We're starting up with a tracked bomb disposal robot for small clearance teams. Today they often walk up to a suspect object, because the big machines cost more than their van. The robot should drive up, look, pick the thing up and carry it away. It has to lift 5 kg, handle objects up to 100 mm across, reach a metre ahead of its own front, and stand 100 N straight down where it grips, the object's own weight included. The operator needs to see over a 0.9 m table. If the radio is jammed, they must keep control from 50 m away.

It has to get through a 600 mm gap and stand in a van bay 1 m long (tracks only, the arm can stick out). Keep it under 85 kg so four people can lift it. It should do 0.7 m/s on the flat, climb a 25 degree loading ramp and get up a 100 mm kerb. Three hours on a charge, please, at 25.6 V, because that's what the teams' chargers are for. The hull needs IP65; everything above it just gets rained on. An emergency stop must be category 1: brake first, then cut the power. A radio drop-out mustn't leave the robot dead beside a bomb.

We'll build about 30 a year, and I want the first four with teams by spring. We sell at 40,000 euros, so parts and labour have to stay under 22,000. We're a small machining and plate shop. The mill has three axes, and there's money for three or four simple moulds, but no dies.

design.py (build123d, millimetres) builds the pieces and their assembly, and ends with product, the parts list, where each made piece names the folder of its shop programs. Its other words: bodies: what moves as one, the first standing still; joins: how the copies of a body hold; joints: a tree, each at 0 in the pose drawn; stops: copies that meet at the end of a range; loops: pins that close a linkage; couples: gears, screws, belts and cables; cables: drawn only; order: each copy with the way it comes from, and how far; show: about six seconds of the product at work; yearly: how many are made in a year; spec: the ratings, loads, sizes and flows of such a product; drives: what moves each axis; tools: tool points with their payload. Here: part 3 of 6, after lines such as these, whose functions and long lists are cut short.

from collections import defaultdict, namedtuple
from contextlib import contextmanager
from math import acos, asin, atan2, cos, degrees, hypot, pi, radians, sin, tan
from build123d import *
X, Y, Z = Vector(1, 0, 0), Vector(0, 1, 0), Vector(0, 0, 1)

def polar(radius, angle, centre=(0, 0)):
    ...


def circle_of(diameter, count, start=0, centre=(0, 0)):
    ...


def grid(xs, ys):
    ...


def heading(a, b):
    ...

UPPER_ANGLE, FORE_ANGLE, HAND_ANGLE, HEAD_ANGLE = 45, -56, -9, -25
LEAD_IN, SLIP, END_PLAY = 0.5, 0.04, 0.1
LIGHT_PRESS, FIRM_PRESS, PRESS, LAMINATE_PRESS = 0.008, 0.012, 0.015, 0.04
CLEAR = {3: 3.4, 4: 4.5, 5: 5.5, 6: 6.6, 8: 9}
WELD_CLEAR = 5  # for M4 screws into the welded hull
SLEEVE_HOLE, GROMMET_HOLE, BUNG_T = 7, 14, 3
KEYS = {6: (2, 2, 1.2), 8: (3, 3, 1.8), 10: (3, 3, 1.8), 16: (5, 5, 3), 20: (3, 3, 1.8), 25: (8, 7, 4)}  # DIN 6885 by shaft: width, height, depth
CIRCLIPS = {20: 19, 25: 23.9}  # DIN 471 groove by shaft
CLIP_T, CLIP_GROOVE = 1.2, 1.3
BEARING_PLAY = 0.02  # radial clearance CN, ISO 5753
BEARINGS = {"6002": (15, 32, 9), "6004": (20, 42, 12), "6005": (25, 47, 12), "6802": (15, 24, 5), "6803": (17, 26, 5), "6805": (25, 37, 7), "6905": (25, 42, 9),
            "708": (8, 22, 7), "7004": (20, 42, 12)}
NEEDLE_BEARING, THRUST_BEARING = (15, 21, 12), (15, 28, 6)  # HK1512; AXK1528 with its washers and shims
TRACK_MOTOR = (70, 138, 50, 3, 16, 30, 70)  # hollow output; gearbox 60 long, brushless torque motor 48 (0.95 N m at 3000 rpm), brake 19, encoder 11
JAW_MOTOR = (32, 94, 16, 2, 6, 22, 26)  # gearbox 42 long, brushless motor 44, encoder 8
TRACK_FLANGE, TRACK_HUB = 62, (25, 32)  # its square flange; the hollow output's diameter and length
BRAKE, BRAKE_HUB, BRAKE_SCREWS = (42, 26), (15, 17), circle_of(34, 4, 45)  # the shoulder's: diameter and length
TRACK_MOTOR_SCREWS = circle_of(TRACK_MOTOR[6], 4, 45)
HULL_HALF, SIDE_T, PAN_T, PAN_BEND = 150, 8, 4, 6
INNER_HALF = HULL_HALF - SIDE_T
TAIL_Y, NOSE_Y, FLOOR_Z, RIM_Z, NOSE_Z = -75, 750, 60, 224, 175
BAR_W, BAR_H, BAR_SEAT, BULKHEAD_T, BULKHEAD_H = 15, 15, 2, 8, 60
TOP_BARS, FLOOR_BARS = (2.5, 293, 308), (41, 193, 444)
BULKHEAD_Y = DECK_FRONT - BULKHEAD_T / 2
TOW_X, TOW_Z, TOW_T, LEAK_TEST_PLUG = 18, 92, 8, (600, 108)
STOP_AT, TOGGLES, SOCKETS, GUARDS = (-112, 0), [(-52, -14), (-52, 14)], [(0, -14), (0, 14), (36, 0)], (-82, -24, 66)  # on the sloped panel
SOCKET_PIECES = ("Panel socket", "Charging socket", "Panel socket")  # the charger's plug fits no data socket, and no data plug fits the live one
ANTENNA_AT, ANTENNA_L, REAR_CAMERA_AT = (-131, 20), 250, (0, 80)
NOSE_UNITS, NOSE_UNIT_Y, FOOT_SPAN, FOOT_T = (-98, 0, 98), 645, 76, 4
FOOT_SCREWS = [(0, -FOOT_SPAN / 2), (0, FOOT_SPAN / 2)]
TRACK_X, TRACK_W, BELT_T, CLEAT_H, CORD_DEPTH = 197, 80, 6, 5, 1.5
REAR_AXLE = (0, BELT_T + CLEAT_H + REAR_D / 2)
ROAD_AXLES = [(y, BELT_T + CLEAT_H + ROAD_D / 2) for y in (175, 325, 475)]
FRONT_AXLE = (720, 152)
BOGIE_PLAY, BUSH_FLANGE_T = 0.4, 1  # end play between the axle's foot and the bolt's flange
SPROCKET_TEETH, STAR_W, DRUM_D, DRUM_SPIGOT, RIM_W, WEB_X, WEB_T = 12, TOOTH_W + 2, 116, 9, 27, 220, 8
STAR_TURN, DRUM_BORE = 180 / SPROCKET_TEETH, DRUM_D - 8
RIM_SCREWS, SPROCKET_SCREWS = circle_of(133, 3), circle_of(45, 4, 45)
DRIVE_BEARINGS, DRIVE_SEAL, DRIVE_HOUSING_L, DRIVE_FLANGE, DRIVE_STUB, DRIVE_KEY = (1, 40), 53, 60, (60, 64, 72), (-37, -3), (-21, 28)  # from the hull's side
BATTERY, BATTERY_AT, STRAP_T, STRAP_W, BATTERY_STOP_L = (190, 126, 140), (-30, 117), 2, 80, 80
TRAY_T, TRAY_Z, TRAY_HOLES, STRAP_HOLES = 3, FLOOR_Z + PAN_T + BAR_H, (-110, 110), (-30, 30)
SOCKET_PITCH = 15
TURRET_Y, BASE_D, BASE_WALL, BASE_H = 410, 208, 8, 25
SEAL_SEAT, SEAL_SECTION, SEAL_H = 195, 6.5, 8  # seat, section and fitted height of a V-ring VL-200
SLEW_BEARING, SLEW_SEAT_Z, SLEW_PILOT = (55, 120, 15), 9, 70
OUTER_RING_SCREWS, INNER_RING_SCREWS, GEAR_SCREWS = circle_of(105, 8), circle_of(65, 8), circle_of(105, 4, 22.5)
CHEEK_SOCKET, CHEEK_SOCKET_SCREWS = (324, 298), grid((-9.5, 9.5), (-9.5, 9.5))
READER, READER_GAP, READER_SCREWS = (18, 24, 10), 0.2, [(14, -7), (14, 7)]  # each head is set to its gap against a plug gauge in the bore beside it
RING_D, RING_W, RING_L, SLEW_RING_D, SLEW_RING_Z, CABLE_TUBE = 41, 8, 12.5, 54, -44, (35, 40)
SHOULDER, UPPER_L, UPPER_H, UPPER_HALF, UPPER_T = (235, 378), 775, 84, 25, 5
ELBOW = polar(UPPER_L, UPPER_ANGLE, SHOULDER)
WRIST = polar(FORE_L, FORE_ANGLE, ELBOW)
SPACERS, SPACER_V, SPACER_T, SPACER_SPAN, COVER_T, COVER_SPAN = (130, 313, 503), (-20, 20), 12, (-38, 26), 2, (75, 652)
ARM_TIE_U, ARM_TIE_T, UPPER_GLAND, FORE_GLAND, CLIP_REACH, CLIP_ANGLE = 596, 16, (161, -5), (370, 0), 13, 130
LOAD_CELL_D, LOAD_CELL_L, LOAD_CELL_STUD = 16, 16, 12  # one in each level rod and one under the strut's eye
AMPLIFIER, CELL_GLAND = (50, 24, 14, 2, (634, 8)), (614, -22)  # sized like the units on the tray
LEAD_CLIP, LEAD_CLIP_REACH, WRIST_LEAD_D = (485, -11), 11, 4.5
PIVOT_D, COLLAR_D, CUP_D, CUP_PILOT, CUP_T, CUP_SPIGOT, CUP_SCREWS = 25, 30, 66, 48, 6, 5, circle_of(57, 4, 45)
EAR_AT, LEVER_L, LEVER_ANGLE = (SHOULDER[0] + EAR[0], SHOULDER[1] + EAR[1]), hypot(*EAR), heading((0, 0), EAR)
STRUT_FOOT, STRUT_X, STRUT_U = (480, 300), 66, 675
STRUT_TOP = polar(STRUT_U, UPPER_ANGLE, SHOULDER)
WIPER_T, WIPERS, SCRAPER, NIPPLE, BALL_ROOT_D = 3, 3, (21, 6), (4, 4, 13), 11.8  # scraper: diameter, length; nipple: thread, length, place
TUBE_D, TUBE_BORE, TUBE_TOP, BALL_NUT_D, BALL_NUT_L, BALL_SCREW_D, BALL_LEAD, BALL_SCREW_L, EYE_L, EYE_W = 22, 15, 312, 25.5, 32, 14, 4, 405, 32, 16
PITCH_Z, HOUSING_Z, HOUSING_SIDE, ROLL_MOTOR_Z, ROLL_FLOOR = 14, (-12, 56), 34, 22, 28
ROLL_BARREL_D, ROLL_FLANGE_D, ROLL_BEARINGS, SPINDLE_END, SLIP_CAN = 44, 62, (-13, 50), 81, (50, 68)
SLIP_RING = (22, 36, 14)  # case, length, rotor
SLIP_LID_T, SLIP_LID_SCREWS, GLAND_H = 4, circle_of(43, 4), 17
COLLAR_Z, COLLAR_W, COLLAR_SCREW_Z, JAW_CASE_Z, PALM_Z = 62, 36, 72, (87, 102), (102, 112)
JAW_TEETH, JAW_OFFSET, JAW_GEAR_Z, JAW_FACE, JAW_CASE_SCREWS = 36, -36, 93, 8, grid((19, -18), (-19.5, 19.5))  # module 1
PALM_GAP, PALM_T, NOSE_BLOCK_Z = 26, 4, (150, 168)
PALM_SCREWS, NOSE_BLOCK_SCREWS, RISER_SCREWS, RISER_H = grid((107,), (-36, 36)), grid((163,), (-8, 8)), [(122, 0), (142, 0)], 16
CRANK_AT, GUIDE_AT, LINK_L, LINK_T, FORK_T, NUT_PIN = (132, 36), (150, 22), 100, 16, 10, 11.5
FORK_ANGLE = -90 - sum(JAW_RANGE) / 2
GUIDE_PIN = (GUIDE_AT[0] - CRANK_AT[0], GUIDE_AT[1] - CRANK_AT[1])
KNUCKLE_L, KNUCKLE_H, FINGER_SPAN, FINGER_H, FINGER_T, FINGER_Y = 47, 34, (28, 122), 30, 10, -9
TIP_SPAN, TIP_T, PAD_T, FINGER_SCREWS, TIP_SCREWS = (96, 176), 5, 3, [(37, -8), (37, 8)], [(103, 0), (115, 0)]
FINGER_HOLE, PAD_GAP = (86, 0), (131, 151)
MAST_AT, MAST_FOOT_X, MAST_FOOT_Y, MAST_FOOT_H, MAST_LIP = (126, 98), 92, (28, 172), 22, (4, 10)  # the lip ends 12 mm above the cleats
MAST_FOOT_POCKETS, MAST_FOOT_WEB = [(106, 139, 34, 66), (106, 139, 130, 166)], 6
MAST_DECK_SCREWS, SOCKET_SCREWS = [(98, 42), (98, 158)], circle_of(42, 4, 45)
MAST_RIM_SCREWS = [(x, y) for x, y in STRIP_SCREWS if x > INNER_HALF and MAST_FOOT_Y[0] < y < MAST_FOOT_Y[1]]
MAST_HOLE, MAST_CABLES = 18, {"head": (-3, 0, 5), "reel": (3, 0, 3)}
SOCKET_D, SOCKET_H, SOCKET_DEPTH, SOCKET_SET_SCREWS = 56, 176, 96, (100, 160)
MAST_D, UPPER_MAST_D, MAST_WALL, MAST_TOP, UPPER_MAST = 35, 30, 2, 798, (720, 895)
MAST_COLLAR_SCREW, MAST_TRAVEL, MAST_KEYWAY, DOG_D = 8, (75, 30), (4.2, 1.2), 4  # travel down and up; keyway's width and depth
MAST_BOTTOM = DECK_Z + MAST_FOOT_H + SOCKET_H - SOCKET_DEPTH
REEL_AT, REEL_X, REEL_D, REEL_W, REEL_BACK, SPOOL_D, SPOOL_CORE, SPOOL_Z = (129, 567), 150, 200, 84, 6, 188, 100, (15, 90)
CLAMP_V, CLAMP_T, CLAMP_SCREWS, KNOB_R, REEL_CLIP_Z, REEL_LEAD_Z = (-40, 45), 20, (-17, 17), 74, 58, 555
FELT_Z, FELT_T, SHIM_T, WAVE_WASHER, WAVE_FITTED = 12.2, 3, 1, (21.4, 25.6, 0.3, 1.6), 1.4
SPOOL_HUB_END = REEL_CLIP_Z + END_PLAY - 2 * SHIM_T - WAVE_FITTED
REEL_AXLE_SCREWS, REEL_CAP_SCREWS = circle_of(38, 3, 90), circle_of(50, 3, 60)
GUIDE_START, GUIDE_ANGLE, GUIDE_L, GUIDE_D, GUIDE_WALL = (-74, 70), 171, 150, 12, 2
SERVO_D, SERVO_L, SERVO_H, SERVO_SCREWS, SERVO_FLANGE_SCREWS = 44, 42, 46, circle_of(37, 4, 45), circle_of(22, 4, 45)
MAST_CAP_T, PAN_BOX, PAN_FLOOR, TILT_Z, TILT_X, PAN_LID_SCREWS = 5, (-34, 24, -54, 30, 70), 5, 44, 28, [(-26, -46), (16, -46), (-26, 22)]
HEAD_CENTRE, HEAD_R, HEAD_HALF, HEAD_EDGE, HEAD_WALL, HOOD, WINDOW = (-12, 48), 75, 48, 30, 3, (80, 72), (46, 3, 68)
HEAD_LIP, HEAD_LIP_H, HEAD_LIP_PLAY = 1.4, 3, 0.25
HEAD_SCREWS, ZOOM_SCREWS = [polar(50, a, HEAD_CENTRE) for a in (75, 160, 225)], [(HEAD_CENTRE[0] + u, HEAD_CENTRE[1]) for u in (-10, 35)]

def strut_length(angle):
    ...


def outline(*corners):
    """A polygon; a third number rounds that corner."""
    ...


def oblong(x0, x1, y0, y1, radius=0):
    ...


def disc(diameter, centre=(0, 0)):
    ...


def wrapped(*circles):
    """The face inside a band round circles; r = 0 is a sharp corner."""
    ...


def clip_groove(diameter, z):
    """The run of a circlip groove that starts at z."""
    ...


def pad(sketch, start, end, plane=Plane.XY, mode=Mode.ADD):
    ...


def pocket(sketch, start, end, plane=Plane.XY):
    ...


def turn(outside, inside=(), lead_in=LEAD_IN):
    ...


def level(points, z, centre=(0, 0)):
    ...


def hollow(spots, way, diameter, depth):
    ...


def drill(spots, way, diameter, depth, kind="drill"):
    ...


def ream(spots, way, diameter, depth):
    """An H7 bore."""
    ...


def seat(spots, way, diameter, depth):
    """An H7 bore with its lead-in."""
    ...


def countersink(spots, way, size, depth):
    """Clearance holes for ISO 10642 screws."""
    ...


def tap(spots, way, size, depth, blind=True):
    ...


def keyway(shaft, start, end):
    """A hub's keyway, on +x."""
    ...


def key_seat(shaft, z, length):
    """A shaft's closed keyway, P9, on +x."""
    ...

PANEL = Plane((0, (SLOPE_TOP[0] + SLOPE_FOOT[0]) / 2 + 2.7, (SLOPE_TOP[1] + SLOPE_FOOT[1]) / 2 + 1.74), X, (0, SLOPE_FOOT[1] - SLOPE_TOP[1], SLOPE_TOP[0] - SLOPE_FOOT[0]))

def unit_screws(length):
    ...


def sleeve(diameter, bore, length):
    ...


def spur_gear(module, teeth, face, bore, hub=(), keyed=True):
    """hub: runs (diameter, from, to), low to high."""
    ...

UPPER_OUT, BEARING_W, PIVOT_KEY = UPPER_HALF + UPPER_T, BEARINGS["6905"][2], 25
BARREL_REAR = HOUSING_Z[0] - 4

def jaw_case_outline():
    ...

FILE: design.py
def make_gripper_collar():
    """Screwed to the roll spindle from both sides; encloses the jaw gears."""
    (rear, front), half = JAW_CASE_Z, COLLAR_W / 2
    with BuildPart() as collar:
        pad(oblong(-half, half, -half, half, 12), COLLAR_Z, rear)
        pad(jaw_case_outline(), rear, front)
        seat([(0, 0, COLLAR_Z)], Z, PIVOT_D, rear - COLLAR_Z)
        drill([(0, 0, front), (JAW_OFFSET, 0, front)], -Z, JAW_TEETH + 4, 11)
        pocket(oblong(JAW_OFFSET, 0, -13, 13), front - 11, front)
        drill(level(JAW_CASE_SCREWS, front), -Z, CLEAR[4], front - rear)
        for side in (1, -1):
            drill([(0, side * half, COLLAR_SCREW_Z)], -side * Y, CLEAR[5], 8)
            drill([(0, side * half, rear - 3)], -side * Y, 5, 8)  # cable ways
    return collar.part


JAW_MOTOR_SCREWS = circle_of(JAW_MOTOR[6], 4, 45)


def make_palm_block():
    rear, front = PALM_Z
    with BuildPart() as block:
        pad(jaw_case_outline(), rear, front)
        pad(oblong(-PALM_GAP / 2, PALM_GAP / 2, -45, 45), rear, front)
        fillet([e for e in block.edges().filter_by(Axis.Z) if abs(abs(e.center().X) - PALM_GAP / 2) < 0.01 and abs(e.center().Y) < 30], 3.2)
        ream([(0, 0, rear)], Z, 10, front - rear)
        drill([(JAW_OFFSET, 0, rear)], Z, 11, front - rear)
        countersink(level(JAW_MOTOR_SCREWS, rear, (JAW_OFFSET, 0)), Z, 3, front - rear)
        tap(level(JAW_CASE_SCREWS, rear), Z, 4, front - rear, blind=False)
        for side in (1, -1):
            tap([(side * PALM_GAP / 2, y, z) for z, y in PALM_SCREWS], -side * X, 5, 9.5)
    return block.part


def make_jaw_motor_guard():
    with BuildPart() as guard:
        turn([(JAW_MOTOR[0] + 5, 0, 30)], [(JAW_MOTOR[2], 0, 2), (JAW_MOTOR[0] + 1, 2, 30)])
        drill(level(JAW_MOTOR_SCREWS, 0), Z, CLEAR[3], 2)
    return guard.part


def make_jaw_gear():
    return spur_gear(1, JAW_TEETH, JAW_FACE, JAW_MOTOR[4])


JAW_THREAD = (PALM_Z[1] + 1.2, NOSE_BLOCK_Z[0])


def make_jaw_screw():
    start, end = JAW_THREAD
    with BuildPart() as screw:
        turn([(JAW_MOTOR[4], JAW_GEAR_Z - 1, JAW_GEAR_Z + JAW_FACE), (8 - SLIP, JAW_GEAR_Z + JAW_FACE, start), (12, start, end), (8 + LIGHT_PRESS, end, end + 7)])
        key_seat(JAW_MOTOR[4], JAW_GEAR_Z + JAW_FACE / 2, 6)
    return screw.part


def make_jaw_nut():
    """Slides between the palm plates; its two pins work the forks of the finger cranks."""
    half = PALM_GAP / 2 - END_PLAY
    with BuildPart() as nut:
        pad(oblong(-half, half, -16, 16), -7, 7)
        for side in (1, -1):
            pocket(oblong(-FORK_T / 2 - 1.5, FORK_T / 2 + 1.5, side * (NUT_PIN - 3), side * 22, 2.2), -7, 7)
        tap([(0, 0, 7)], -Z, 12, 14, blind=False)
        ream([(half, y, 0) for y in (-NUT_PIN, NUT_PIN)], -X, 5, 2 * half)
    return nut.part


def make_nose_block():
    (rear, front), (_, bore, width) = NOSE_BLOCK_Z, BEARINGS["708"]
    with BuildPart() as block:
        pad(oblong(-PALM_GAP / 2, PALM_GAP / 2, -14, 14), rear, front)
        seat([(0, 0, rear)], Z, bore - PRESS, width)
        drill([(0, 0, rear + width)], Z, bore - 5, 1)
        for side in (1, -1):
            tap([(side * PALM_GAP / 2, y, z) for z, y in NOSE_BLOCK_SCREWS], -side * X, 4, 8)
    return block.part


LINK_PIVOTS = [(u, side * y) for u, y in (CRANK_AT, GUIDE_AT) for side in (1, -1)]


def make_palm_plate():
    """x lies along the gripper, y across the jaws."""
    rear, front = PALM_Z
    half = [(front + 0.3, 28), (rear - 2, 28), (rear - 2, 46, 2), (141, 46, 8), (NOSE_BLOCK_Z[1] + 1, 17, 5)]
    with BuildPart() as plate:
        pad(outline(*half, *[(c[0], -c[1], *c[2:]) for c in half[::-1]]), 0, PALM_T)
        ream(level(LINK_PIVOTS, 0), Z, 6, PALM_T)
        drill(level(PALM_SCREWS, 0), Z, CLEAR[5], PALM_T)
        drill(level(NOSE_BLOCK_SCREWS, 0), Z, CLEAR[4], PALM_T)
        countersink(level(RISER_SCREWS, 0), Z, 4, PALM_T)
    return plate.part


def link_eyes(boss):
    half = PALM_GAP / 2 - END_PLAY
    pad(disc(boss), -half, half)
    ream([(0, 0, half), (LINK_L, 0, half)], -Z, 6, 2 * half)


def make_finger_crank():
    fork = Rot(0, 0, FORK_ANGLE)
    with BuildPart() as crank:
        pad(wrapped((0, 0, 7), (LINK_L, 0, 6)), -LINK_T / 2, LINK_T / 2)
        pad(fork * outline((0, -7), (27, -7, 3), (27, 7, 3), (0, 7)), -FORK_T / 2, FORK_T / 2)
        fillet([e for e in crank.edges().filter_by(Axis.Z) if 8 < e.center().length < 12], 3.2)
        pocket(fork * oblong(21.4, 35, -2.55, 2.55, 2.55), -FORK_T / 2, FORK_T / 2)
        link_eyes(12)
    return crank.part


def make_finger_link():
    with BuildPart() as link:
        pad(wrapped((0, 0, 5), (LINK_L, 0, 5)), -LINK_T / 2, LINK_T / 2)
        link_eyes(10)
    return link.part


def make_knuckle():
    half, slot = KNUCKLE_H / 2, LINK_T / 2 + END_PLAY
    with BuildPart() as knuckle:
        pad(outline((-9, 9, 8), (-9, -6, 8), (10, -21, 6), (FINGER_SPAN[0] - 4.5, -21), (FINGER_SPAN[0] - 4.5, FINGER_Y, 4.2), (KNUCKLE_L, FINGER_Y), (KNUCKLE_L, 5, 3), (30, 9)), -half, half)
        pocket(oblong(-20, FINGER_SPAN[0] - 1, -slot, slot, 4.2), -25, 25, Plane.XZ)
        ream(level([(0, 0), GUIDE_PIN], half), -Z, 6, KNUCKLE_H)
        tap([(x, FINGER_Y, z) for x, z in FINGER_SCREWS], Y, 5, 11.5)
    return knuckle.part

def make_finger():
    """x lies along the gripper, z across the jaws."""
    (start, end), half = FINGER_SPAN, FINGER_H / 2
    with BuildPart() as finger:
        pad(outline((start, -half, 2), (end - 30, -half), (end, 4 - half, 3), (end, half - 4, 3), (end - 30, half), (start, half, 2)), 0, FINGER_T)
        drill(level(FINGER_SCREWS, 0), Z, CLEAR[5], FINGER_T)
        drill(level(TIP_SCREWS, 0), Z, CLEAR[4], FINGER_T)
        drill(level([FINGER_HOLE], 0), Z, 7, FINGER_T)
    return finger.part


def tip_outline(start):
    end = TIP_SPAN[1]
    return outline((start, -11, 2), (end - 30, -11), (end, -5, 4), (end, 5, 4), (end - 30, 11), (start, 11, 2))


def make_finger_tip():
    with BuildPart() as tip:
        pad(tip_outline(TIP_SPAN[0]), 0, TIP_T)
        tap(level(TIP_SCREWS, 0), Z, 4, TIP_T, blind=False)
    return tip.part


def make_finger_pad():
    with BuildPart() as rubber:
        pad(tip_outline(TIP_SPAN[0]), 0, PAD_T)
        pocket(oblong(TIP_SPAN[0], PAD_GAP[1], -FINGER_H, FINGER_H), 0, PAD_T)
    return rubber.part


def make_heel_pad():
    """A pipe beds between it and the finger pad as in a vee, and can't swing."""
    with BuildPart() as rubber:
        pad(tip_outline(FINGER_SPAN[1]), 0, PAD_T)
        pocket(oblong(PAD_GAP[0], TIP_SPAN[1], -FINGER_H, FINGER_H), 0, PAD_T)
    return rubber.part


def make_camera_riser():
    with BuildPart() as riser:
        pad(oblong(RISER_SCREWS[0][0] - 7, RISER_SCREWS[1][0] + 7, -9, 9, 3), 0, RISER_H)
        drill(level(RISER_SCREWS, 0), Z, CLEAR[4], RISER_H)
    return riser.part


# ---------------------------------------------------------------- mast, reel and camera head
def make_mast_foot():
    lip, drop = MAST_LIP
    with BuildPart() as foot:
        pad(oblong(MAST_FOOT_X, HULL_HALF + lip, *MAST_FOOT_Y, 2), -drop, MAST_FOOT_H)
        pocket(oblong(MAST_FOOT_X, HULL_HALF, *MAST_FOOT_Y), -drop, 0)
        for field in MAST_FOOT_POCKETS:
            pocket(oblong(*field, 11), 0, MAST_FOOT_H - MAST_FOOT_WEB)
        drill(level([MAST_AT], 0), Z, MAST_HOLE, MAST_FOOT_H)
        drill(level(MAST_RIM_SCREWS, 0), Z, WELD_CLEAR, MAST_FOOT_H)
        countersink(level(SOCKET_SCREWS, 0, MAST_AT), Z, 5, MAST_FOOT_H)
        drill(level(MAST_DECK_SCREWS, 0), Z, CLEAR[5], MAST_FOOT_H)
    return foot.part


def make_mast_socket():
    floor = SOCKET_H - SOCKET_DEPTH
    with BuildPart() as socket:
        turn([(SOCKET_D, 0, SOCKET_H)], [(30, 0, floor), (MAST_D + 0.2, floor, SOCKET_H)], lead_in=1)
        tap(level(SOCKET_SCREWS, 0), Z, 5, 15)
        tap([(-SOCKET_D / 2, 0, z) for z in SOCKET_SET_SCREWS], X, 6, 13, blind=False)
    return socket.part


def make_lower_mast():
    length = MAST_TOP - MAST_BOTTOM
    with BuildPart() as tube:
        turn([(MAST_D, 0, length)], [(MAST_D - 2 * MAST_WALL, 0, length)], lead_in=0)
        drill([(0, MAST_D / 2, REEL_LEAD_Z - MAST_BOTTOM)], -Y, SLEEVE_HOLE, 5)  # way for the reel's lead
        drill([(0, MAST_D / 2, length - MAST_COLLAR_SCREW)], -Y, DOG_D + 0.1, 5)  # pins the collar
    return tube.part


MAST_KEYWAY_ENDS = [MAST_TOP + MAST_COLLAR_SCREW - UPPER_MAST[0] + travel for travel in (-MAST_TRAVEL[1], MAST_TRAVEL[0])]


def make_upper_mast():
    """A dog screw in its closed keyway keeps it captive and facing forward."""
    length, (width, depth) = UPPER_MAST[1] - UPPER_MAST[0], MAST_KEYWAY
    with BuildPart() as tube:
        turn([(UPPER_MAST_D, 0, length)], [(UPPER_MAST_D - 2 * MAST_WALL, 0, length)], lead_in=0)
        pocket(wrapped(*[(0, z, width / 2) for z in MAST_KEYWAY_ENDS]), UPPER_MAST_D / 2 - depth, UPPER_MAST_D, Plane.YZ)
    return tube.part


def make_mast_collar():
    with BuildPart() as collar:
        turn([(47, -16, 16)], [(MAST_D + 0.2, -16, 0), (UPPER_MAST_D + 0.2, 0, 16)])
        for side in (1, -1):
            tap([(0, side * 23.5, z) for z in (-MAST_COLLAR_SCREW, MAST_COLLAR_SCREW)], -side * Y, 6, 11, blind=False)
    return collar.part


def make_mast_cap():
    with BuildPart() as cap:
        turn([(UPPER_MAST_D - 2 * MAST_WALL - 0.2, -25, 0), (SERVO_D + 2, 0, MAST_CAP_T)], [(16, -25, MAST_CAP_T)])
        drill(level(SERVO_SCREWS, MAST_CAP_T), -Z, CLEAR[3], MAST_CAP_T)
    return cap.part


def make_reel_clamp():
    flat = REEL_X - MAST_AT[0]
    with BuildPart() as clamp:
        pad(outline((-26, -26, 18), (flat, -26), (flat, 26), (-26, 26, 18)), -CLAMP_T / 2, CLAMP_T / 2)
        seat([(0, 0, CLAMP_T / 2)], -Z, MAST_D + 0.2, CLAMP_T)
        tap([(flat, y, 0) for y in CLAMP_SCREWS], -X, 5, 8)
        tap([(0, -26, 0)], Y, 6, 11, blind=False)
    return clamp.part


SHROUD_SCREWS = grid([MAST_AT[1] - REEL_AT[0] + y for y in CLAMP_SCREWS], CLAMP_V)
GUIDE_PLANE = Plane((*GUIDE_START, sum(SPOOL_Z) / 2 - 5), Z, (*polar(1, GUIDE_ANGLE), 0))


def make_reel_shroud():
    with BuildPart() as shroud:
        pad(disc(REEL_D), 0, REEL_W)
        fillet(shroud.edges().group_by(Axis.Z)[0], 5)
        pad(disc(28), -30, 28, GUIDE_PLANE)
        pocket(disc(REEL_D - 6), REEL_BACK, REEL_W)
        pocket(disc(GUIDE_D + 0.2), 0, 28, GUIDE_PLANE)
        pocket(disc(8), -30, 0, GUIDE_PLANE)
        drill([(0, 0, 0)], Z, 20.3, REEL_BACK)
        drill(level(REEL_AXLE_SCREWS, 0), Z, CLEAR[4], REEL_BACK)
        drill(level(SHROUD_SCREWS, 0), Z, CLEAR[5], REEL_BACK)
    return shroud.part


def make_cable_guide():
    with BuildPart() as guide:
        turn([(GUIDE_D, 0, GUIDE_L)], [(GUIDE_D - 2 * GUIDE_WALL, 0, GUIDE_L)], lead_in=0)
    return guide.part


def make_guide_sleeve():
    return sleeve(24, GUIDE_D + 0.1, 22)


def make_reel_axle():
    end = REEL_CLIP_Z + 4
    with BuildPart() as axle:
        turn([(20, 1, REEL_BACK), (50, REEL_BACK, FELT_Z), (20, FELT_Z, REEL_CLIP_Z), clip_groove(20, REEL_CLIP_Z), (20, REEL_CLIP_Z + CLIP_GROOVE, end)], [(SLIP_RING[2], 1, end)])
        tap(level(REEL_AXLE_SCREWS, REEL_BACK), Z, 4, FELT_Z - REEL_BACK, blind=False)
    return axle.part


def make_drag_felt():
    """A wave washer presses the spool on it with 40 N, so that the spool doesn't overrun."""
    with BuildPart() as felt:
        pad(disc(48), 0, FELT_T)
        drill([(0, 0, 0)], Z, 21, FELT_T)
    return felt.part


def make_spool():
    (start, end), rim, core = SPOOL_Z, SPOOL_D / 2, SPOOL_CORE / 2
    section = outline((10.2, start), (30, start), (30, end - 14), (core - 3, end - 14), (core - 3, start), (rim, start), (rim, start + 3), (core, start + 3),
                      (core, end - 8), (rim, end - 8), (rim, end, 3), (rim - 10, end, 2), (rim - 12, end - 4), (18, end - 4), (18, SPOOL_HUB_END), (10.2, SPOOL_HUB_END))
    with BuildPart() as spool:
        revolve(Plane.XZ * section, Axis.Z)
        drill(level(REEL_CAP_SCREWS, end - 4), -Z, 2.3, 12)
        countersink([(KNOB_R, 0, end - 8)], Z, 4, 4)
        drill([(KNOB_R, 0, start)], Z, 11, 3)  # lets a driver reach the knob's screw
        drill([(0, 0, end - 20)], Y, 6, core + 1)  # the cable's inner end
    return spool.part


def make_reel_cap():
    face, start = SPOOL_Z[1] - 4, REEL_CLIP_Z + 5
    end = start + SLIP_RING[1]
    with BuildPart() as cap:
        turn([(28, start, face), (60, face, face + 3), (34, face + 3, end + 2)], [(SLIP_RING[0] + 0.2, start, end), (0, end, end + 2)], lead_in=1)
        drill(level(REEL_CAP_SCREWS, face), Z, CLEAR[3], 3)
        drill([(0, 0, SPOOL_Z[1] - 20)], Y, 6, 15)
    return cap.part


def make_reel_knob():
    with BuildPart() as knob:
        turn([(11, 0, 8), (19, 8, 28)], lead_in=1.5)
        tap([(0, 0, 0)], Z, 4, 10)
    return knob.part


def make_pan_box():
    left, right, rear, front, height = PAN_BOX
    back = TILT_X - SERVO_H
    with BuildPart() as box:
        pad(oblong(left, right, rear, front, 8), 0, height)
        pocket(oblong(left + 3, right - 3, rear + 3, front - 3, 5), PAN_FLOOR, height)
        pad(disc(SERVO_D + 2, (0, TILT_Z)), left + 1, back, Plane.YZ)
        for screw in PAN_LID_SCREWS:
            pad(disc(11, screw), PAN_FLOOR, height)
        drill(level(PAN_LID_SCREWS, height), -Z, 2.3, 12)
        drill([(right, 0, TILT_Z)], -X, SERVO_D + 0.6, 6)
        pocket(oblong(-7, 7, 10, TILT_Z + 8, 5), left + 3, back, Plane.YZ)  # cable way
        screws = [(left, y, TILT_Z + z) for y, z in SERVO_SCREWS]
        drill(screws, X, CLEAR[3], back - left)
        drill(screws, X, 6.5, back - left - 5)
        drill(level(SERVO_FLANGE_SCREWS, 0), Z, CLEAR[3], PAN_FLOOR)
        drill([(0, 0, 0)], Z, 13, PAN_FLOOR)
    return box.part


def make_pan_lid():
    with BuildPart() as lid:
        pad(oblong(*PAN_BOX[:4], 8), 0, 4)
        fillet(lid.edges().group_by(Axis.Z)[-1], 3)
        drill(level(PAN_LID_SCREWS, 0), Z, CLEAR[3], 4)
    return lid.part


def head_blank(side):
    """One half of the camera's rounded case and hood; the origin lies on the tilt axis, z = 0 at the seam."""
    (u, v), (height, width), (glass, glass_t, glass_u) = HEAD_CENTRE, HOOD, WINDOW
    drum = lambda wall: Pos(u, v) * (Plane.XZ * outline((0, wall - HEAD_HALF), (HEAD_R - wall, wall - HEAD_HALF, HEAD_EDGE - wall), (HEAD_R - wall, HEAD_HALF - wall, HEAD_EDGE - wall), (0, HEAD_HALF - wall)))
    hood = lambda wall: oblong(v + wall - height / 2, v + height / 2 - wall, wall - width / 2, width / 2 - wall, 26 - wall)
    revolve(drum(0), Axis((u, v, 0), Z))
    pad(hood(0), u + 20, u + 100, Plane.YZ)
    pocket(outline((u + 76, v - height / 2 - 1), (u + 110, v - height / 2 - 1), (u + 110, v + height / 2 + 1), (u + 99, v + height / 2 + 1), (u + 78, v, 60)), -HEAD_HALF, HEAD_HALF)
    revolve(drum(HEAD_WALL), Axis((u, v, 0), Z), mode=Mode.SUBTRACT)
    pocket(hood(HEAD_WALL), u + 20, u + 100, Plane.YZ)
    pad(hood(1), u + glass_u - 2, u + glass_u + glass_t + 2, Plane.YZ)
    pocket(disc(glass - 4, (v, 0)), u + 60, u + 80, Plane.YZ)
    pocket(disc(glass + 0.3, (v, 0)), u + glass_u - 0.1, u + glass_u + glass_t + 0.1, Plane.YZ)
    for screw in HEAD_SCREWS:
        pad(disc(10, screw), 2 - HEAD_HALF, HEAD_HALF - 2)
    split(bisect_by=Plane.XY, keep=Keep.TOP if side > 0 else Keep.BOTTOM)


def head_lip(play):
    """The stepped joint of the two shells, from the window's wall round the back and to that wall again; it is filled with sealant."""
    (u, v), half = HEAD_CENTRE, HOOD[0] / 2
    keyhole = lambda wall: disc(2 * (HEAD_R - wall), HEAD_CENTRE) + oblong(u, u + 100, v + wall - half, v + half - wall)
    return (keyhole(HEAD_WALL - HEAD_LIP - play) - keyhole(HEAD_WALL + play)) & oblong(u - HEAD_R, u + WINDOW[2] + WINDOW[1] + play, v - HEAD_R, v + HEAD_R)


def make_left_head_shell():
    lip = head_lip(0)
    with BuildPart() as shell:
        head_blank(-1)
        pad(lip, 0, HEAD_LIP_H)
        pad(disc(36), -HEAD_HALF, 9 - HEAD_HALF)
        for screw in ZOOM_SCREWS:
            pad(disc(12, screw), 1 - HEAD_HALF, -25)
        drill([(0, 0, -HEAD_HALF)], Z, 12, 12)
        drill(level(SERVO_FLANGE_SCREWS + ZOOM_SCREWS, -HEAD_HALF), Z, CLEAR[3], 23)
        drill(level(ZOOM_SCREWS, -HEAD_HALF), Z, 6.5, 18)
        drill(level(HEAD_SCREWS, 0), -Z, 2.3, 12)
    return shell.part


def make_right_head_shell():
    rebate = head_lip(HEAD_LIP_PLAY)
    with BuildPart() as shell:
        head_blank(1)
        pocket(rebate, 0, HEAD_LIP_H + HEAD_LIP_PLAY)
        drill(level(HEAD_SCREWS, 0), Z, CLEAR[3], 4)
        drill(level(HEAD_SCREWS, 4), Z, 6.5, HEAD_HALF)
    return shell.part


# ---------------------------------------------------------------- standard parts and bought units
HEADS = {"Cap screw": {3: (5.5, 3, 2.5), 4: (7, 4, 3), 5: (8.5, 5, 4), 6: (10, 6, 5), 8: (13, 8, 6)},  # diameter, height, key
         "Button screw": {3: (5.7, 1.65, 2), 4: (7.6, 2.2, 2.5), 5: (9.5, 2.75, 3), 6: (10.5, 3.3, 4), 8: (14, 4.4, 5)}}


def hexagon(flats):
    return outline(*circle_of(flats / cos(radians(30)), 6))


def make_cap_screw(size, length):
    head, height, key = HEADS["Cap screw"][size]
    with BuildPart() as screw:
        turn([(size, -length, 0), (head, 0, height)], lead_in=size / 10)
        pocket(hexagon(key), height * 0.45, height)
    return screw.part


def make_button_screw(size, length):
    head, height, key = HEADS["Button screw"][size]
    with BuildPart() as screw:
        revolve(Plane.XZ * outline((0, -length), (size * 0.4, -length), (size / 2, size / 10 - length), (size / 2, 0), (head / 2, 0), (head / 2, height * 0.15),
                                   (head * 0.4, height * 0.6), (head * 0.22, height), (0, height)), Axis.Z)
        pocket(hexagon(key), height * 0.4, height)
    return screw.part


def make_flat_screw(size, length):
    with BuildPart() as screw:
        revolve(Plane.XZ * outline((0, -length), (size * 0.4, -length), (size / 2, size / 10 - length), (size / 2, -0.62 * size), (1.12 * size, 0), (0, 0)), Axis.Z)
        pocket(hexagon(HEADS["Button screw"][size][2]), -0.44 * size, 0)
    return screw.part


def make_set_screw(size, length):
    with BuildPart() as screw:
        turn([(size, -length, 0)])
        pocket(hexagon(size / 2), -size / 2, 0)
    return screw.part


def make_dog_screw():
    with BuildPart() as screw:
        turn([(DOG_D, -8, -5), (6, -5, 0)], lead_in=0.2)
        pocket(hexagon(3), -2, 0)
    return screw.part


def make_tapping_screw(size, length):
    with BuildPart() as screw:
        revolve(Plane.XZ * outline((0, -length), (0.3, -length), (size / 2, 2.3 - length), (size / 2, 0), (2.75, 0), (2.75, 1.4), (1.8, 2.4), (0, 2.4)), Axis.Z)
        for angle in (0, 90):
            pocket(Rot(0, 0, angle) * oblong(-1.4, 1.4, -0.35, 0.35), 1.1, 2.4)
    return screw.part


def make_flange_bolt():
    with BuildPart() as bolt:
        turn([(8, -80, 0), (18, 0, 2)])
        pad(hexagon(13), 2, 7.5)
    return bolt.part


def make_thumb_screw():
    with BuildPart() as screw:
        turn([(6, -16, 0), (12, 0, 10), (24, 10, 15)])
    return screw.part


def make_shoulder_screw(diameter, length, thread, thread_length, head, height):
    with BuildPart() as screw:
        turn([(thread, -length - thread_length, -length), (diameter - 0.06, -length, 0), (head, 0, height)], lead_in=0)
        pocket(hexagon(diameter / 2), height / 2, height)
    return screw.part


def make_nut(size, flats, height, collar=0):
    with BuildPart() as nut:
        pad(hexagon(flats), 0, height)
        if collar:
            pad(disc(flats - 1.5), height, height + collar)
        drill([(0, 0, 0)], Z, size, height + collar)
    return nut.part


def make_ring(bore, outside, start, end):
    with BuildPart() as ring:
        turn([(outside, start, end)], [(bore, start, end)], lead_in=0)
    return ring.part


def make_pin(diameter, length, lead_in):
    with BuildPart() as pin:
        turn([(diameter, *sorted((0, length)))], lead_in=lead_in)
    return pin.part


def make_clip(groove, outside, thickness, gap):
    with BuildPart() as clip:
        turn([(outside, 0, thickness)], [(groove, 0, thickness)], lead_in=0)
        pocket(oblong(-outside, 0, -gap / 2, gap / 2), 0, thickness)
    return clip.part


def make_circlip(shaft, lug, back, lug_width, gap):
    """DIN 471, sprung into its groove."""
    inner, across = CIRCLIPS[shaft] / 2, (gap + lug_width) / 2
    down = ((inner + lug - 2) ** 2 - across ** 2) ** 0.5
    with BuildPart() as ring:
        with BuildSketch() as plan:
            with Locations((0, 0.2 * back)):
                Circle(inner + 0.8 * back)
            with Locations((-across, -0.6 * inner), (across, -0.6 * inner)):
                Rectangle(lug_width, inner + lug, align=(Align.CENTER, Align.MAX))
            Circle(inner + lug, mode=Mode.INTERSECT)
            Circle(inner, mode=Mode.SUBTRACT)
            Rectangle(gap, inner + 2 * lug, align=(Align.CENTER, Align.MAX), mode=Mode.SUBTRACT)
            fillet(plan.vertices(), 0.15 * back)
            with Locations((-across, -down), (across, -down)):
                Circle(1, mode=Mode.SUBTRACT)
        extrude(amount=CLIP_T)
    return ring.part


def make_link_pin():
    with BuildPart() as pin:
        turn([(6 - SLIP, -KNUCKLE_H - 2.5, -KNUCKLE_H - 0.8), (5, -KNUCKLE_H - 0.8, -KNUCKLE_H), (6 - SLIP, -KNUCKLE_H, 0), (10, 0, 3)], lead_in=0)
        fillet(pin.edges().group_by(Axis.Z)[-1], 2.5)
        chamfer(pin.edges().group_by(Axis.Z)[0], LEAD_IN)
    return pin.part


def make_key(shaft, length):
    width, height, _ = KEYS[shaft]
    with BuildPart() as key:
        pad(oblong(-length / 2, length / 2, -width / 2, width / 2, width / 2), 0, height)
    return key.part


def make_bush(bore, outside, length, flange):
    with BuildPart() as bush:
        turn([(outside, BUSH_FLANGE_T - length, 0), (flange, 0, BUSH_FLANGE_T)], [(bore + 0.05, BUSH_FLANGE_T - length, BUSH_FLANGE_T)], lead_in=0.3)
    return bush.part


def make_inner_ring(bore, outside, width):
    return make_ring(bore, bore + 0.32 * (outside - bore), 0, width)


def make_outer_ring(bore, outside, width):
    seal, land = bore + 0.32 * (outside - bore) + BEARING_PLAY, outside - 0.3 * (outside - bore)
    with BuildPart() as ring:
        turn([(outside, 0, width)], [(land, 0, 0.3), (seal, 0.3, width - 0.3), (land, width - 0.3, width)], lead_in=0)
    return ring.part


def make_needle_bearing():
    bore, outside, width = NEEDLE_BEARING
    with BuildPart() as cup:
        turn([(outside, 0, width)], [(bore + 0.8, 0, 1.5), (bore + BEARING_PLAY, 1.5, width - 1.5), (bore + 0.8, width - 1.5, width)])
    return cup.part


def make_wave_washer():
    bore, outside, thickness, height = WAVE_WASHER
    rise = (height - thickness) / 2
    edge = lambda d: Edge.make_spline([(*polar(d / 2, a), rise + rise * cos(radians(3 * a))) for a in range(0, 360, 10)], periodic=True)
    with BuildPart() as washer:
        extrude(Face.make_surface_from_curves(edge(bore), edge(outside)), thickness, dir=Z)
    return washer.part


def make_slewing_outer_ring():
    _, outside, width = SLEW_BEARING
    with BuildPart() as ring:
        revolve(Plane.XZ * outline((42.7, 0), (outside / 2, 0, 0.7), (outside / 2, width, 0.7), (42.7, width), (42.7, 11.7), (46.9, 7.5), (42.7, 3.3)), Axis.Z)
        drill(level(OUTER_RING_SCREWS, width), -Z, CLEAR[5], width)
        drill(level(OUTER_RING_SCREWS, width), -Z, 9.5, 5.4)
    return ring.part


def make_slewing_inner_ring():
    bore, _, width = SLEW_BEARING
    with BuildPart() as ring:
        revolve(Plane.XZ * outline((bore / 2, 0, 0.7), (42.5, 0), (42.5, 3.3), (46.7, 7.5), (42.5, 11.7), (42.5, width), (bore / 2, width, 0.7)), Axis.Z)
        drill(level(INNER_RING_SCREWS, width), -Z, 5, width)
    return ring.part


def make_shaft_seal():
    inner, outer = COLLAR_D / 2, BEARINGS["6005"][1] / 2
    with BuildPart() as seal:
        revolve(Plane.XZ * outline((inner, 2), (inner + 2, 0.5), (inner + 2.5, 5), (outer - 2.4, 5), (outer - 2.4, 0), (outer, 0), (outer, 7), (inner + 1.4, 7)), Axis.Z)
    return seal.part


def make_turret_seal():
    """Stretched on to its seat; its lip bears lightly on the underside of the table."""
    section = outline((-0.1, 0), (SEAL_SECTION, 0), (SEAL_SECTION, 4.5), (2.5, 4.5), (SEAL_SECTION + 0.3, SEAL_H - 0.4), (SEAL_SECTION - 0.2, SEAL_H + 0.3), (-0.1, 5.2))
    with BuildPart() as ring:
        revolve(Plane.XZ * Pos(SEAL_SEAT / 2, 0) * section, Axis.Z)
    return ring.part


def make_motor_case(diameter, length, pilot, pilot_h, shaft, _, screws, body=None):
    """A planetary gear motor; z = 0 is its face. body: a motor that is slimmer than its gearbox."""
    body = body or diameter
    with BuildPart() as case:
        turn([(body - 2, -length, -0.8 * length), (body, -0.8 * length, -0.46 * length), (body - 1, -0.46 * length, -0.44 * length), (diameter, -0.44 * length, 0), (pilot - SLIP, 0, pilot_h)], lead_in=0)
        drill([(0, 0, pilot_h)], -Z, shaft + 0.1, 12 + pilot_h)
        hollow([(0, 0, -12)], Z, shaft + 4.2, 2 + END_PLAY)
        drill(level(circle_of(screws, 4, 45), 0), -Z, 3, 8)
    return case.part


def hub_room(diameter, length, mouth=0):
    hollow([(0, 0, mouth)], -Z, diameter + 0.1, length + mouth)
    hollow([(0, 0, -length)], Z, diameter + 4.2, 2 + END_PLAY)


def make_keyed_hub(diameter, length, bore, mouth=0):
    """The hollow shaft of a bought unit, with the collar that its own bearings hold."""
    with BuildPart() as hub:
        turn([(diameter + 4, -length, 2 - length), (diameter, 2 - length, mouth)], [(0, -length, 2 - length), (bore, 2 - length, mouth)], lead_in=0.4)
        keyway(bore, 2 - length, mouth)
    return hub.part


def make_track_motor():
    """z = 0 is the face of its square flange."""
    (diameter, length, pilot, pilot_h), half = TRACK_MOTOR[:4], TRACK_FLANGE / 2
    with BuildPart() as case:
        turn([(diameter - 4, -length, -108), (diameter, -108, -62), (diameter - 1, -62, -60), (diameter, -60, -10), (diameter - 2, -10, 0), (pilot - SLIP, 0, pilot_h)])
        pad(oblong(-half, half, -half, half, 6), -8, 0)
        hub_room(*TRACK_HUB, pilot_h)
        drill(level(TRACK_MOTOR_SCREWS, 0), -Z, 5, 8)
    return case.part


def make_shoulder_brake():
    diameter, length = BRAKE
    with BuildPart() as case:
        turn([(diameter - SLIP, -length, 0)])
        hub_room(*BRAKE_HUB)
        drill(level(BRAKE_SCREWS, 0), -Z, 3, 8)
    return case.part


def make_motor_shaft(diameter, length):
    """The gear motor's output shaft, with its key and the collar that its own bearings hold."""
    width, height, depth = KEYS[diameter]
    start = {6: 13, 8: 9, 10: 2.5}[diameter]
    with BuildPart() as shaft:
        turn([(diameter + 4, -12, -10), (diameter, -10, length)], lead_in=0.4)
        pad(oblong(-width / 2, width / 2, start, length - 2.5, width / 2), diameter / 2 - depth, diameter / 2 - depth + height, Plane.YZ)
    return shaft.part


def make_encoder_ring():
    with BuildPart() as ring:
        turn([(COLLAR_D, 0, RING_L - RING_W - 1), (RING_D, RING_L - RING_W - 1, RING_L - 1), (COLLAR_D, RING_L - 1, RING_L)], [(PIVOT_D + SLIP, 0, RING_L)], lead_in=0.3)
    return ring.part


def make_encoder_reader():
    depth, width, height = READER
    with BuildPart() as reader:
        pad(oblong(0, depth, -width / 2, width / 2, 2), 0, height)
        pocket(oblong(0, 4, -width / 2, width / 2), 0, 1.5)
        drill(level(READER_SCREWS, 0), Z, CLEAR[3], height)
        drill(level(READER_SCREWS, height), -Z, 6, 4)
    return reader.part


def make_ball_screw():
    with BuildPart() as screw:
        turn([(BALL_SCREW_D, -BALL_SCREW_L, 0)])
        drill([(0, 0, 0)], -Z, 8, LOAD_CELL_STUD + 3)
    return screw.part


def make_ball_nut():
    recess, (thread, depth, z) = BALL_NUT_L - SCRAPER[1], NIPPLE
    with BuildPart() as nut:
        turn([(20, -10, 0), (BALL_NUT_D, 0, BALL_NUT_L)], [(BALL_SCREW_D, -10, recess), (SCRAPER[0], recess, BALL_NUT_L)])
        drill([(BALL_NUT_D / 2, 0, z)], -X, thread, depth + 1)
        drill([(BALL_NUT_D / 2, 0, z)], -X, 1.5, BALL_NUT_D / 2)
    return nut.part


def make_grease_nipple():
    thread, length, _ = NIPPLE
    with BuildPart() as nipple:
        turn([(thread, -length, 0)], [(1, -length, -1), (2.4, -1, 0)], lead_in=0.2)
    return nipple.part


def make_load_cell():
    """With a stud at each end, and spanner flats."""
    with BuildPart() as cell:
        turn([(8, -LOAD_CELL_STUD, 0), (LOAD_CELL_D, 0, LOAD_CELL_L), (8, LOAD_CELL_L, LOAD_CELL_L + LOAD_CELL_STUD)])
        for side in (1, -1):
            pocket(oblong(-LOAD_CELL_D, LOAD_CELL_D, side * 7, side * LOAD_CELL_D), 0, LOAD_CELL_L)
    return cell.part


def make_rod_end():
    with BuildPart() as eye:
        pad(disc(24), -4.5, 4.5)
        pad(disc(8), 9, 42, Plane.YZ)
        Sphere(8, mode=Mode.SUBTRACT)
    return eye.part


def make_rod_end_ball():
    with BuildPart() as ball:
        Sphere(7.95)
        pad(disc(20), -6, 6, mode=Mode.INTERSECT)
        drill([(0, 0, -6)], Z, 8, 12)
    return ball.part


def make_slip_ring_case():
    diameter, length, _ = SLIP_RING
    with BuildPart() as case:
        turn([(diameter, -length, 0)], [(0, -length, -20), (8.1, -20, 0)])
    return case.part


def make_slip_ring_rotor():
    with BuildPart() as rotor:
        turn([(8, -20, 1), (SLIP_RING[2] - SLIP, 1, 13)])
    return rotor.part


def make_servo_case():
    with BuildPart() as case:
        turn([(SERVO_D, 0, SERVO_L)], [(14.1, 0, SERVO_L)], lead_in=1)
        drill(level(SERVO_SCREWS, 0), Z, 3, 7)
    return case.part


def make_servo_flange():
    with BuildPart() as flange:
        turn([(14, 2, SERVO_L + END_PLAY), (30, SERVO_L + END_PLAY, SERVO_H)], [(9, 2, SERVO_H)])
        drill(level(SERVO_FLANGE_SCREWS, SERVO_H), -Z, 3, 4)
    return flange.part


BATTERY_SOCKETS = grid((-78, -60), (45,))


def make_battery():
    """With a sunk handle, and its two poles sunk in keyed sockets."""
    length, width, height = BATTERY
    with BuildPart() as battery:
        pad(outline((-width / 2, 0), (width / 2, 0), (width / 2, height, 4), (-width / 2, height, 4)), -length / 2, length / 2, Plane.YZ)
        pocket(oblong(-48, 48, -26, 26, 6), height - 26, height)
        pad(oblong(-8, 8, height - 8, height, 3), -48, 48, Plane.YZ)
        for x, y in BATTERY_SOCKETS:
            pocket(oblong(x - 6, x + 6, y - 5, y + 5), height - 10, height)
    return battery.part


def socket_place(width, count, number, side):
    return SOCKET_PITCH * (number - (count - 1) / 2), side * (width / 2 - 6)


def make_unit(length, width, height, count, _):
    """A cased electronic unit on a base plate, with a row of keyed sockets along each side."""
    with BuildPart() as unit:
        pad(oblong(-length / 2, length / 2, -width / 2, width / 2, 3), 0, 3)
        pad(oblong(9 - length / 2, length / 2 - 9, -width / 2, width / 2, 2), 3, height)
        for x, y in [socket_place(width, count, *socket) for socket in grid(range(count), (-1, 1))]:
            pocket(oblong(x - 6, x + 6, y - 3.5, y + 3.5), height - 4, height)
        drill(level(unit_screws(length), 0), Z, CLEAR[3], 3)
    return unit.part


def foot():
    pad(oblong(-16, 16, -FOOT_SPAN / 2 - 6, FOOT_SPAN / 2 + 6, 6), 0, FOOT_T)
    drill(level(FOOT_SCREWS, 0), Z, CLEAR[4], FOOT_T)


def make_driving_camera():
    with BuildPart() as camera:
        foot()
        pad(disc(26), FOOT_T, 14)
        revolve(Pos(0, 0, 36) * outline((0, -30), (29, -30, 18), (29, 30, 6), (19, 30), (17, 26), (0, 26)), Axis((0, 0, 36), Y))
    return camera.part


def make_lamp():
    with BuildPart() as lamp:
        foot()
        pad(disc(20), FOOT_T, 12)
        revolve(Pos(0, 0, 27) * outline((0, -16), (21, -16, 5), (21, 32, 1), (18, 32), (17, 29), (0, 29)), Axis((0, 0, 27), Y))
    return lamp.part


def make_gripper_camera():
    with BuildPart() as camera:
        pad(oblong(-14, 14, 0, 27, 4), 94, 176, Plane.YZ)
        pad(disc(23, (0, 13.5)), 176, 188, Plane.YZ)
        pocket(disc(18, (0, 13.5)), 185, 188, Plane.YZ)
        for head in grid((101, 169), (8, 19)):  # the heads of its cover's screws
            pad(disc(5, head), -15.2, 15.2, Plane.XZ)
        drill(level(RISER_SCREWS, 0), Z, 4, 7)
    return camera.part


def make_zoom_camera():
    u, v = HEAD_CENTRE
    with BuildPart() as camera:
        pad(oblong(u - 28, u + 48, v - 28, v + 28, 3), -25, 25)
        pad(disc(44, (v, 0)), u + 48, u + 63, Plane.YZ)
        drill(level(ZOOM_SCREWS, -25), Z, 3, 7)
    return camera.part


def make_antenna():
    with BuildPart() as antenna:
        revolve(Plane.XZ * outline((0, -15), (6, -15), (6, 0), (10, 0), (10, 14), (15, 16), (15, 26), (8, 30), (8, 48), (4.5, 75), (4, 155), (7, 158), (7, 170), (4, 173),
                                   (3.5, ANTENNA_L - 10), (5, ANTENNA_L - 8), (5, ANTENNA_L, 2), (0, ANTENNA_L)), Axis.Z)
    return antenna.part


def make_panel_socket():
    """With its screwed dust cap."""
    with BuildPart() as socket:
        turn([(12, -16, 0), (17, 0, 18)], lead_in=1)
        pad(hexagon(19), 0, 4)
    return socket.part


def make_cheek_socket():
    with BuildPart() as socket:
        turn([(14, -14, 0), (13, 0, 4)])
        pad(oblong(-13, 13, -13, 13, 3), 0, 2)
        drill(level(CHEEK_SOCKET_SCREWS, 0), Z, CLEAR[3], 2)
    return socket.part


def make_toggle_case():
    with BuildPart() as case:
        pad(oblong(-14.5, 14.5, -9.5, 9.5, 1), -PAN_T - 20, -PAN_T)
        turn([(12, -PAN_T, 8)], [(0, -PAN_T, 2), (6.1, 2, 8)])
    return case.part


def make_toggle_lever():
    with BuildPart() as lever:
        revolve(Plane.XZ * outline((0, 2), (3, 2), (3, 7), (2, 9), (3, 25, 2.5), (0, 25)), Axis.Z)
    return lever.part


def make_stop_button_case():
    with BuildPart() as case:
        turn([(14, -30, -12), (16, -12, 0), (20, 0, 5)], [(0, -30, -4), (12.1, -4, 5)])
    return case.part


def make_stop_button_head():
    with BuildPart() as head:
        revolve(Plane.XZ * outline((0, 0), (6, 0), (6, 9), (12, 9), (12, 17, 5), (0, 17)), Axis.Z)
    return head.part


def make_grommet(panel):
    with BuildPart() as grommet:
        turn([(17, -panel - 1.5, -panel), (14, -panel, 0), (18, 0, 1.7)], [(9, -panel - 1.5, 1.7)])
    return grommet.part


def make_wrist_gland():
    with BuildPart() as gland:
        turn([(12, -5, 0), (13, 0, GLAND_H)], lead_in=0)
        fillet(gland.edges().group_by(Axis.Z)[-1], 2.5)
        for start, end in ((0, 4), (6, 12)):
            pad(hexagon(14), start, end)
        drill([(0, 0, GLAND_H)], -Z, 5.2, GLAND_H + 5)
    return gland.part


def make_harness_clip():
    """The cable runs along y, beside the screw."""
    with BuildPart() as clip:
        pad(outline((-6, -6, 5), (CLIP_REACH, -6), (CLIP_REACH, 6), (-6, 6, 5)), 0, 1.2)
        pad(disc(12, (CLIP_REACH, 6.1)), -6, 6, Plane.XZ)
        pocket(disc(8.4, (CLIP_REACH, 6.1)), -6, 6, Plane.XZ)
        drill([(0, 0, 0)], Z, 5.3, 1.2)
    return clip.part


def make_lead_clip():
    """Two leads run along y, side by side, beside the screw."""
    bore = WRIST_LEAD_D + 0.2
    loop = lambda wall: wrapped(*[(LEAD_CLIP_REACH + side * bore / 2, 1 + bore / 2, bore / 2 + wall) for side in (1, -1)])
    with BuildPart() as clip:
        pad(outline((-5, -5, 4), (LEAD_CLIP_REACH, -5), (LEAD_CLIP_REACH, 5), (-5, 5, 4)), 0, 2)
        pad(loop(0.9), -5, 5, Plane.XZ)
        pocket(loop(0), -5, 5, Plane.XZ)
        drill([(0, 0, 0)], Z, 4.3, 2)
    return clip.part


# ---------------------------------------------------------------- where each copy stands, in the order of assembly
# Screws in metal get a medium threadlocker, which also seals the hull's tapped holes. Drive housings, wheel brackets, the turret's deck and base, the mast's strip with its seam bar, the feet of
# mast, lamps and cameras, the cable tube, the slew motor's pedestal and can, the shoulder's brake and the wrist's barrel and cover are bedded in flange sealant.
# Gears, worms and the jaw screw are packed with adhesive synthetic gear grease.
PLACES, BODIES, JOINS, STEPS = defaultdict(list), defaultdict(list, hull=[]), [], [[]]


def at(frame, point=(0, 0, 0), z=Z, x=None):
    return frame * Plane(point, x_dir=x or (Y if abs(Vector(z).X) > 0.9 else X), z_dir=z).location


def spot(frame, point=(0, 0, 0)):
    return [round(c, 3) for c in (frame * Pos(*point)).position]


def way(frame, vector=Z):
    return [round(c, 6) for c in (frame * Pos(*vector)).position - frame.position]


def name(piece, body, place):
    PLACES[piece].append(place)
    BODIES[body].append(f"{piece}-{len(PLACES[piece])}")
    return BODIES[body][-1]


def step(copies, place, come):
    """come: the move, or moves, from its place outward in the piece's own axes; or how it is formed in place."""
    if isinstance(come, str):
        how = {"in_place": come}
    elif isinstance(come, list):
        how = {"path": [way(place, move) for move in come]}
    else:
        how = {"from": way(place, come.normalized()), "travel": come.length}
    STEPS[-1].append({"put": copies, **how})


def put(piece, body, place, come=Z * 60, **joins):
    copy = name(piece, body, place)
    step([copy], place, come)
    JOINS.extend([copy, other, kind] for kind, others in joins.items() for other in ([others] if isinstance(others, str) else others))
    return copy


def put_unit(pieces, bodies, place, come, spin=0):
    """The fixed and the moving part of a bought unit."""
    copies = [name(pieces[0], bodies[0], place), name(pieces[1], bodies[1], place * Rot(0, 0, spin))]
    step(copies, place, come)
    return copies


def put_bearing(size, bodies, place, come, housing=None, shaft=None):
    rings = put_unit((f"Bearing {size} outer ring", f"Bearing {size} inner ring"), bodies, place, come)
    JOINS.extend([ring, other, "press"] for ring, other in zip(rings, (housing, shaft)) if other)
    return rings


def put_screws(kind, size, length, body, frame, spots, out=Z, come=None):
    step([name(f"{kind} screw {'M' * (kind != 'Tapping')}{size}x{length}", body, at(frame, p, out)) for p in spots], frame, come or out * (length + 2))


def put_key(shaft_d, length, body, frame, z, shaft):
    width, height, depth = KEYS[shaft_d]
    put(f"Key {width}x{height}x{length}", body, at(frame, (shaft_d / 2 - depth, 0, z), X, Z), Z * (depth + 2), press=shaft)


@contextmanager
def group(title, frame, come):
    """What is built on the bench and then fitted as one."""
    STEPS.append([])
    yield
    steps = STEPS.pop()
    STEPS[-1].append({"group": title, "steps": steps})
    step(["@" + title], frame, come)


WORLD, SIDE = Location(), Plane.YZ.location
TURRET = Pos(0, TURRET_Y, 0)

UPPER = SIDE * Pos(*SHOULDER) * Rot(0, 0, UPPER_ANGLE)
HARNESS_CLIP = at(UPPER, (SPACERS[0], SPACER_V[1], -UPPER_OUT), -Z, Vector(*polar(1, CLIP_ANGLE)))
AMPLIFIER_FRAME = at(UPPER, (*AMPLIFIER[4], UPPER_HALF), -Z)
LEVER = SIDE * Pos(*ELBOW) * Rot(0, 0, LEVER_ANGLE)
RODS = SIDE * Pos(*EAR_AT) * Rot(0, 0, UPPER_ANGLE)
FORE = SIDE * Pos(*ELBOW) * Rot(0, 0, FORE_ANGLE)
PITCH_FRAME = SIDE * Pos(*WRIST) * Rot(0, 0, HAND_ANGLE)
HAND = at(PITCH_FRAME, (-PITCH_Z, 0, 0), X, Y)
PALM = at(HAND, (0, 0, 0), X, Z)
STRUT = at(SIDE * Pos(*STRUT_FOOT, STRUT_X) * Rot(0, 0, heading(STRUT_FOOT, STRUT_TOP)), (0, 0, 0), X, Y)
STRUT_CELL = STRUT * Pos(0, 0, strut_length(UPPER_ANGLE) - EYE_L - LOAD_CELL_L)
SLIP_LID = at(HAND, (0, 0, BARREL_REAR - SLIP_CAN[1]), -Z)
REEL = SIDE * Pos(*REEL_AT, REEL_X)
PAN = Pos(*MAST_AT, UPPER_MAST[1] + MAST_CAP_T + SERVO_H)
HEAD = PAN * SIDE * Pos(0, TILT_Z, TILT_X + HEAD_HALF) * Rot(0, 0, HEAD_ANGLE)
SIDES = {"left": -1, "right": 1}
WHEELS = {"rear road wheel": ROAD_AXLES[0], "middle road wheel": ROAD_AXLES[1], "first road wheel": ROAD_AXLES[2], "front wheel": FRONT_AXLE}


def flat(side, x, thickness):
    """The frame of a plate that is drawn in (y, z) and lies from x outward on that side."""
    return SIDE * Pos(0, 0, x if side > 0 else -x - thickness)


def outward(side, x, centre):
    """A frame on a transverse axis, z pointing outward on that side and x forward."""
    return at(WORLD, (side * x, *centre), side * X, Y)


def fit_hull():
    pan = put("Hull pan", "hull", WORLD)
    for x in (-TOW_X, TOW_X):
        put("Towing lug", "hull", SIDE * Pos(TAIL_Y, TOW_Z, x - TOW_T / 2), X * -30, weld=pan)
    for x in GUARDS:
        put("Switch guard", "hull", PANEL.location * Pos(x, 0), weld=pan)
    sides = [put("Left hull side", "hull", flat(-1, INNER_HALF, SIDE_T), Z * -40, weld=pan), "Right hull side-1"]
    for y in FLOOR_BARS:
        put("Floor bar", "hull", Pos(0, y, TRAY_Z), X * 310, weld=[*sides, pan])
    for y, neighbour in zip(TOP_BARS, ([pan], [], ["Crossmember-2"])):
        put("Crossmember", "hull", Pos(0, y, RIM_Z), X * 310, weld=[*sides, *neighbour])
    put("Right hull side", "hull", flat(1, INNER_HALF, SIDE_T), Z * 40, weld=pan)
    for side in (1, -1):
        put("Battery stop", "hull", Pos(*BATTERY_AT, TRAY_Z) * Pos(side * (BATTERY[0] + BAR_W + 1) / 2, 0) * Rot(0, 0, 90), Z * 200, weld=pan)
    bulkhead = put("Bulkhead", "hull", Pos(0, BULKHEAD_Y, RIM_Z), Z * 100, weld=sides)
    put("Nose deck", "hull", Pos(0, 0, NOSE_Z - PAN_T), Z * 100, weld=[*sides, pan, bulkhead])


def fit_panel():
    panel = PANEL.location
    from_inside = lambda place: [Vector(way(place.inverse(), move)) for move in (PANEL.z_dir * -45, Y * 110, Z * 150)]
    for title, p in zip(("Toggle", "Reset"), TOGGLES):
        put_unit((f"{title} case", f"{title} lever"), ("hull", "hull"), panel * Pos(*p), from_inside(panel))
        put("Panel nut M12", "hull", panel * Pos(*p))
    put_unit(("Stop button case", "Stop button head"), ("hull", "hull"), panel * Pos(*STOP_AT), Z * 50)
    put("Panel nut M16", "hull", at(panel, (*STOP_AT, -PAN_T), -Z), from_inside(at(panel, z=-Z)))
    for piece, p in zip(SOCKET_PIECES, SOCKETS):
        put(piece, "hull", panel * Pos(*p))
        put("Panel nut M12", "hull", at(panel, (*p, -PAN_T), -Z), from_inside(at(panel, z=-Z)))
    for x in NOSE_UNITS:
        place = Pos(x, NOSE_UNIT_Y, NOSE_Z)
        put("Sleeve grommet 4", "hull", place, Z * 10, glue="Nose deck-1")
        put("Lamp" if x else "Driving camera", "hull", place)
        put_screws("Button", 4, 8, "hull", place, level(FOOT_SCREWS, FOOT_T))


def fit_sprocket_rim(title, side, out):
    rim = at(outward(side, TRACK_X, REAR_AXLE) * Rot(0, 0, STAR_TURN), (0, 0, out * STAR_W / 2), Z * out, X * out)
    put("Sprocket rim", f"{title} drive", rim)
    put_screws("Cap", 5, 30, f"{title} drive", rim, level(RIM_SCREWS, RIM_W - 8))


def fit_track_drive(title, side):
    drive, frame = f"{title} drive", outward(side, HULL_HALF, REAR_AXLE)
    put_unit(("Track motor", "Track motor shaft"), ("hull", drive), frame * Pos(0, 0, -SIDE_T), [Z * -5, Y * side * 20, X * 100, Y * side * 170])
    with group(drive, frame, Z * 60):
        housing = put("Drive housing", "hull", frame)
        put_bearing("6005", ("hull", drive), frame * Pos(0, 0, DRIVE_BEARINGS[0]), Z * -30)
        put_bearing("6005", ("hull", drive), frame * Pos(0, 0, DRIVE_BEARINGS[1]), Z * 30)
        put("Shaft seal", "hull", frame * Pos(0, 0, DRIVE_SEAL), press=housing)
        shaft = put("Drive shaft", drive, frame, Z * 110, press=BODIES[drive][-2:])
        put("Circlip 25", drive, frame * Pos(0, 0, DRIVE_BEARINGS[0] - CLIP_T), "opened")
        put_key(TRACK_MOTOR[4], DRIVE_KEY[1], drive, frame, DRIVE_KEY[0], shaft)
    put_screws("Cap", 5, 25, "hull", frame, level(TRACK_MOTOR_SCREWS, 10))
    hub = outward(side, TRACK_X, REAR_AXLE)
    with group(f"{title} rear wheel", hub, Z * 80):
        put("Sprocket", drive, hub)
        fit_sprocket_rim(title, side, -1)
    put_screws("Flat", 6, 14, drive, hub, level(SPROCKET_SCREWS, WEB_X + WEB_T - TRACK_X))
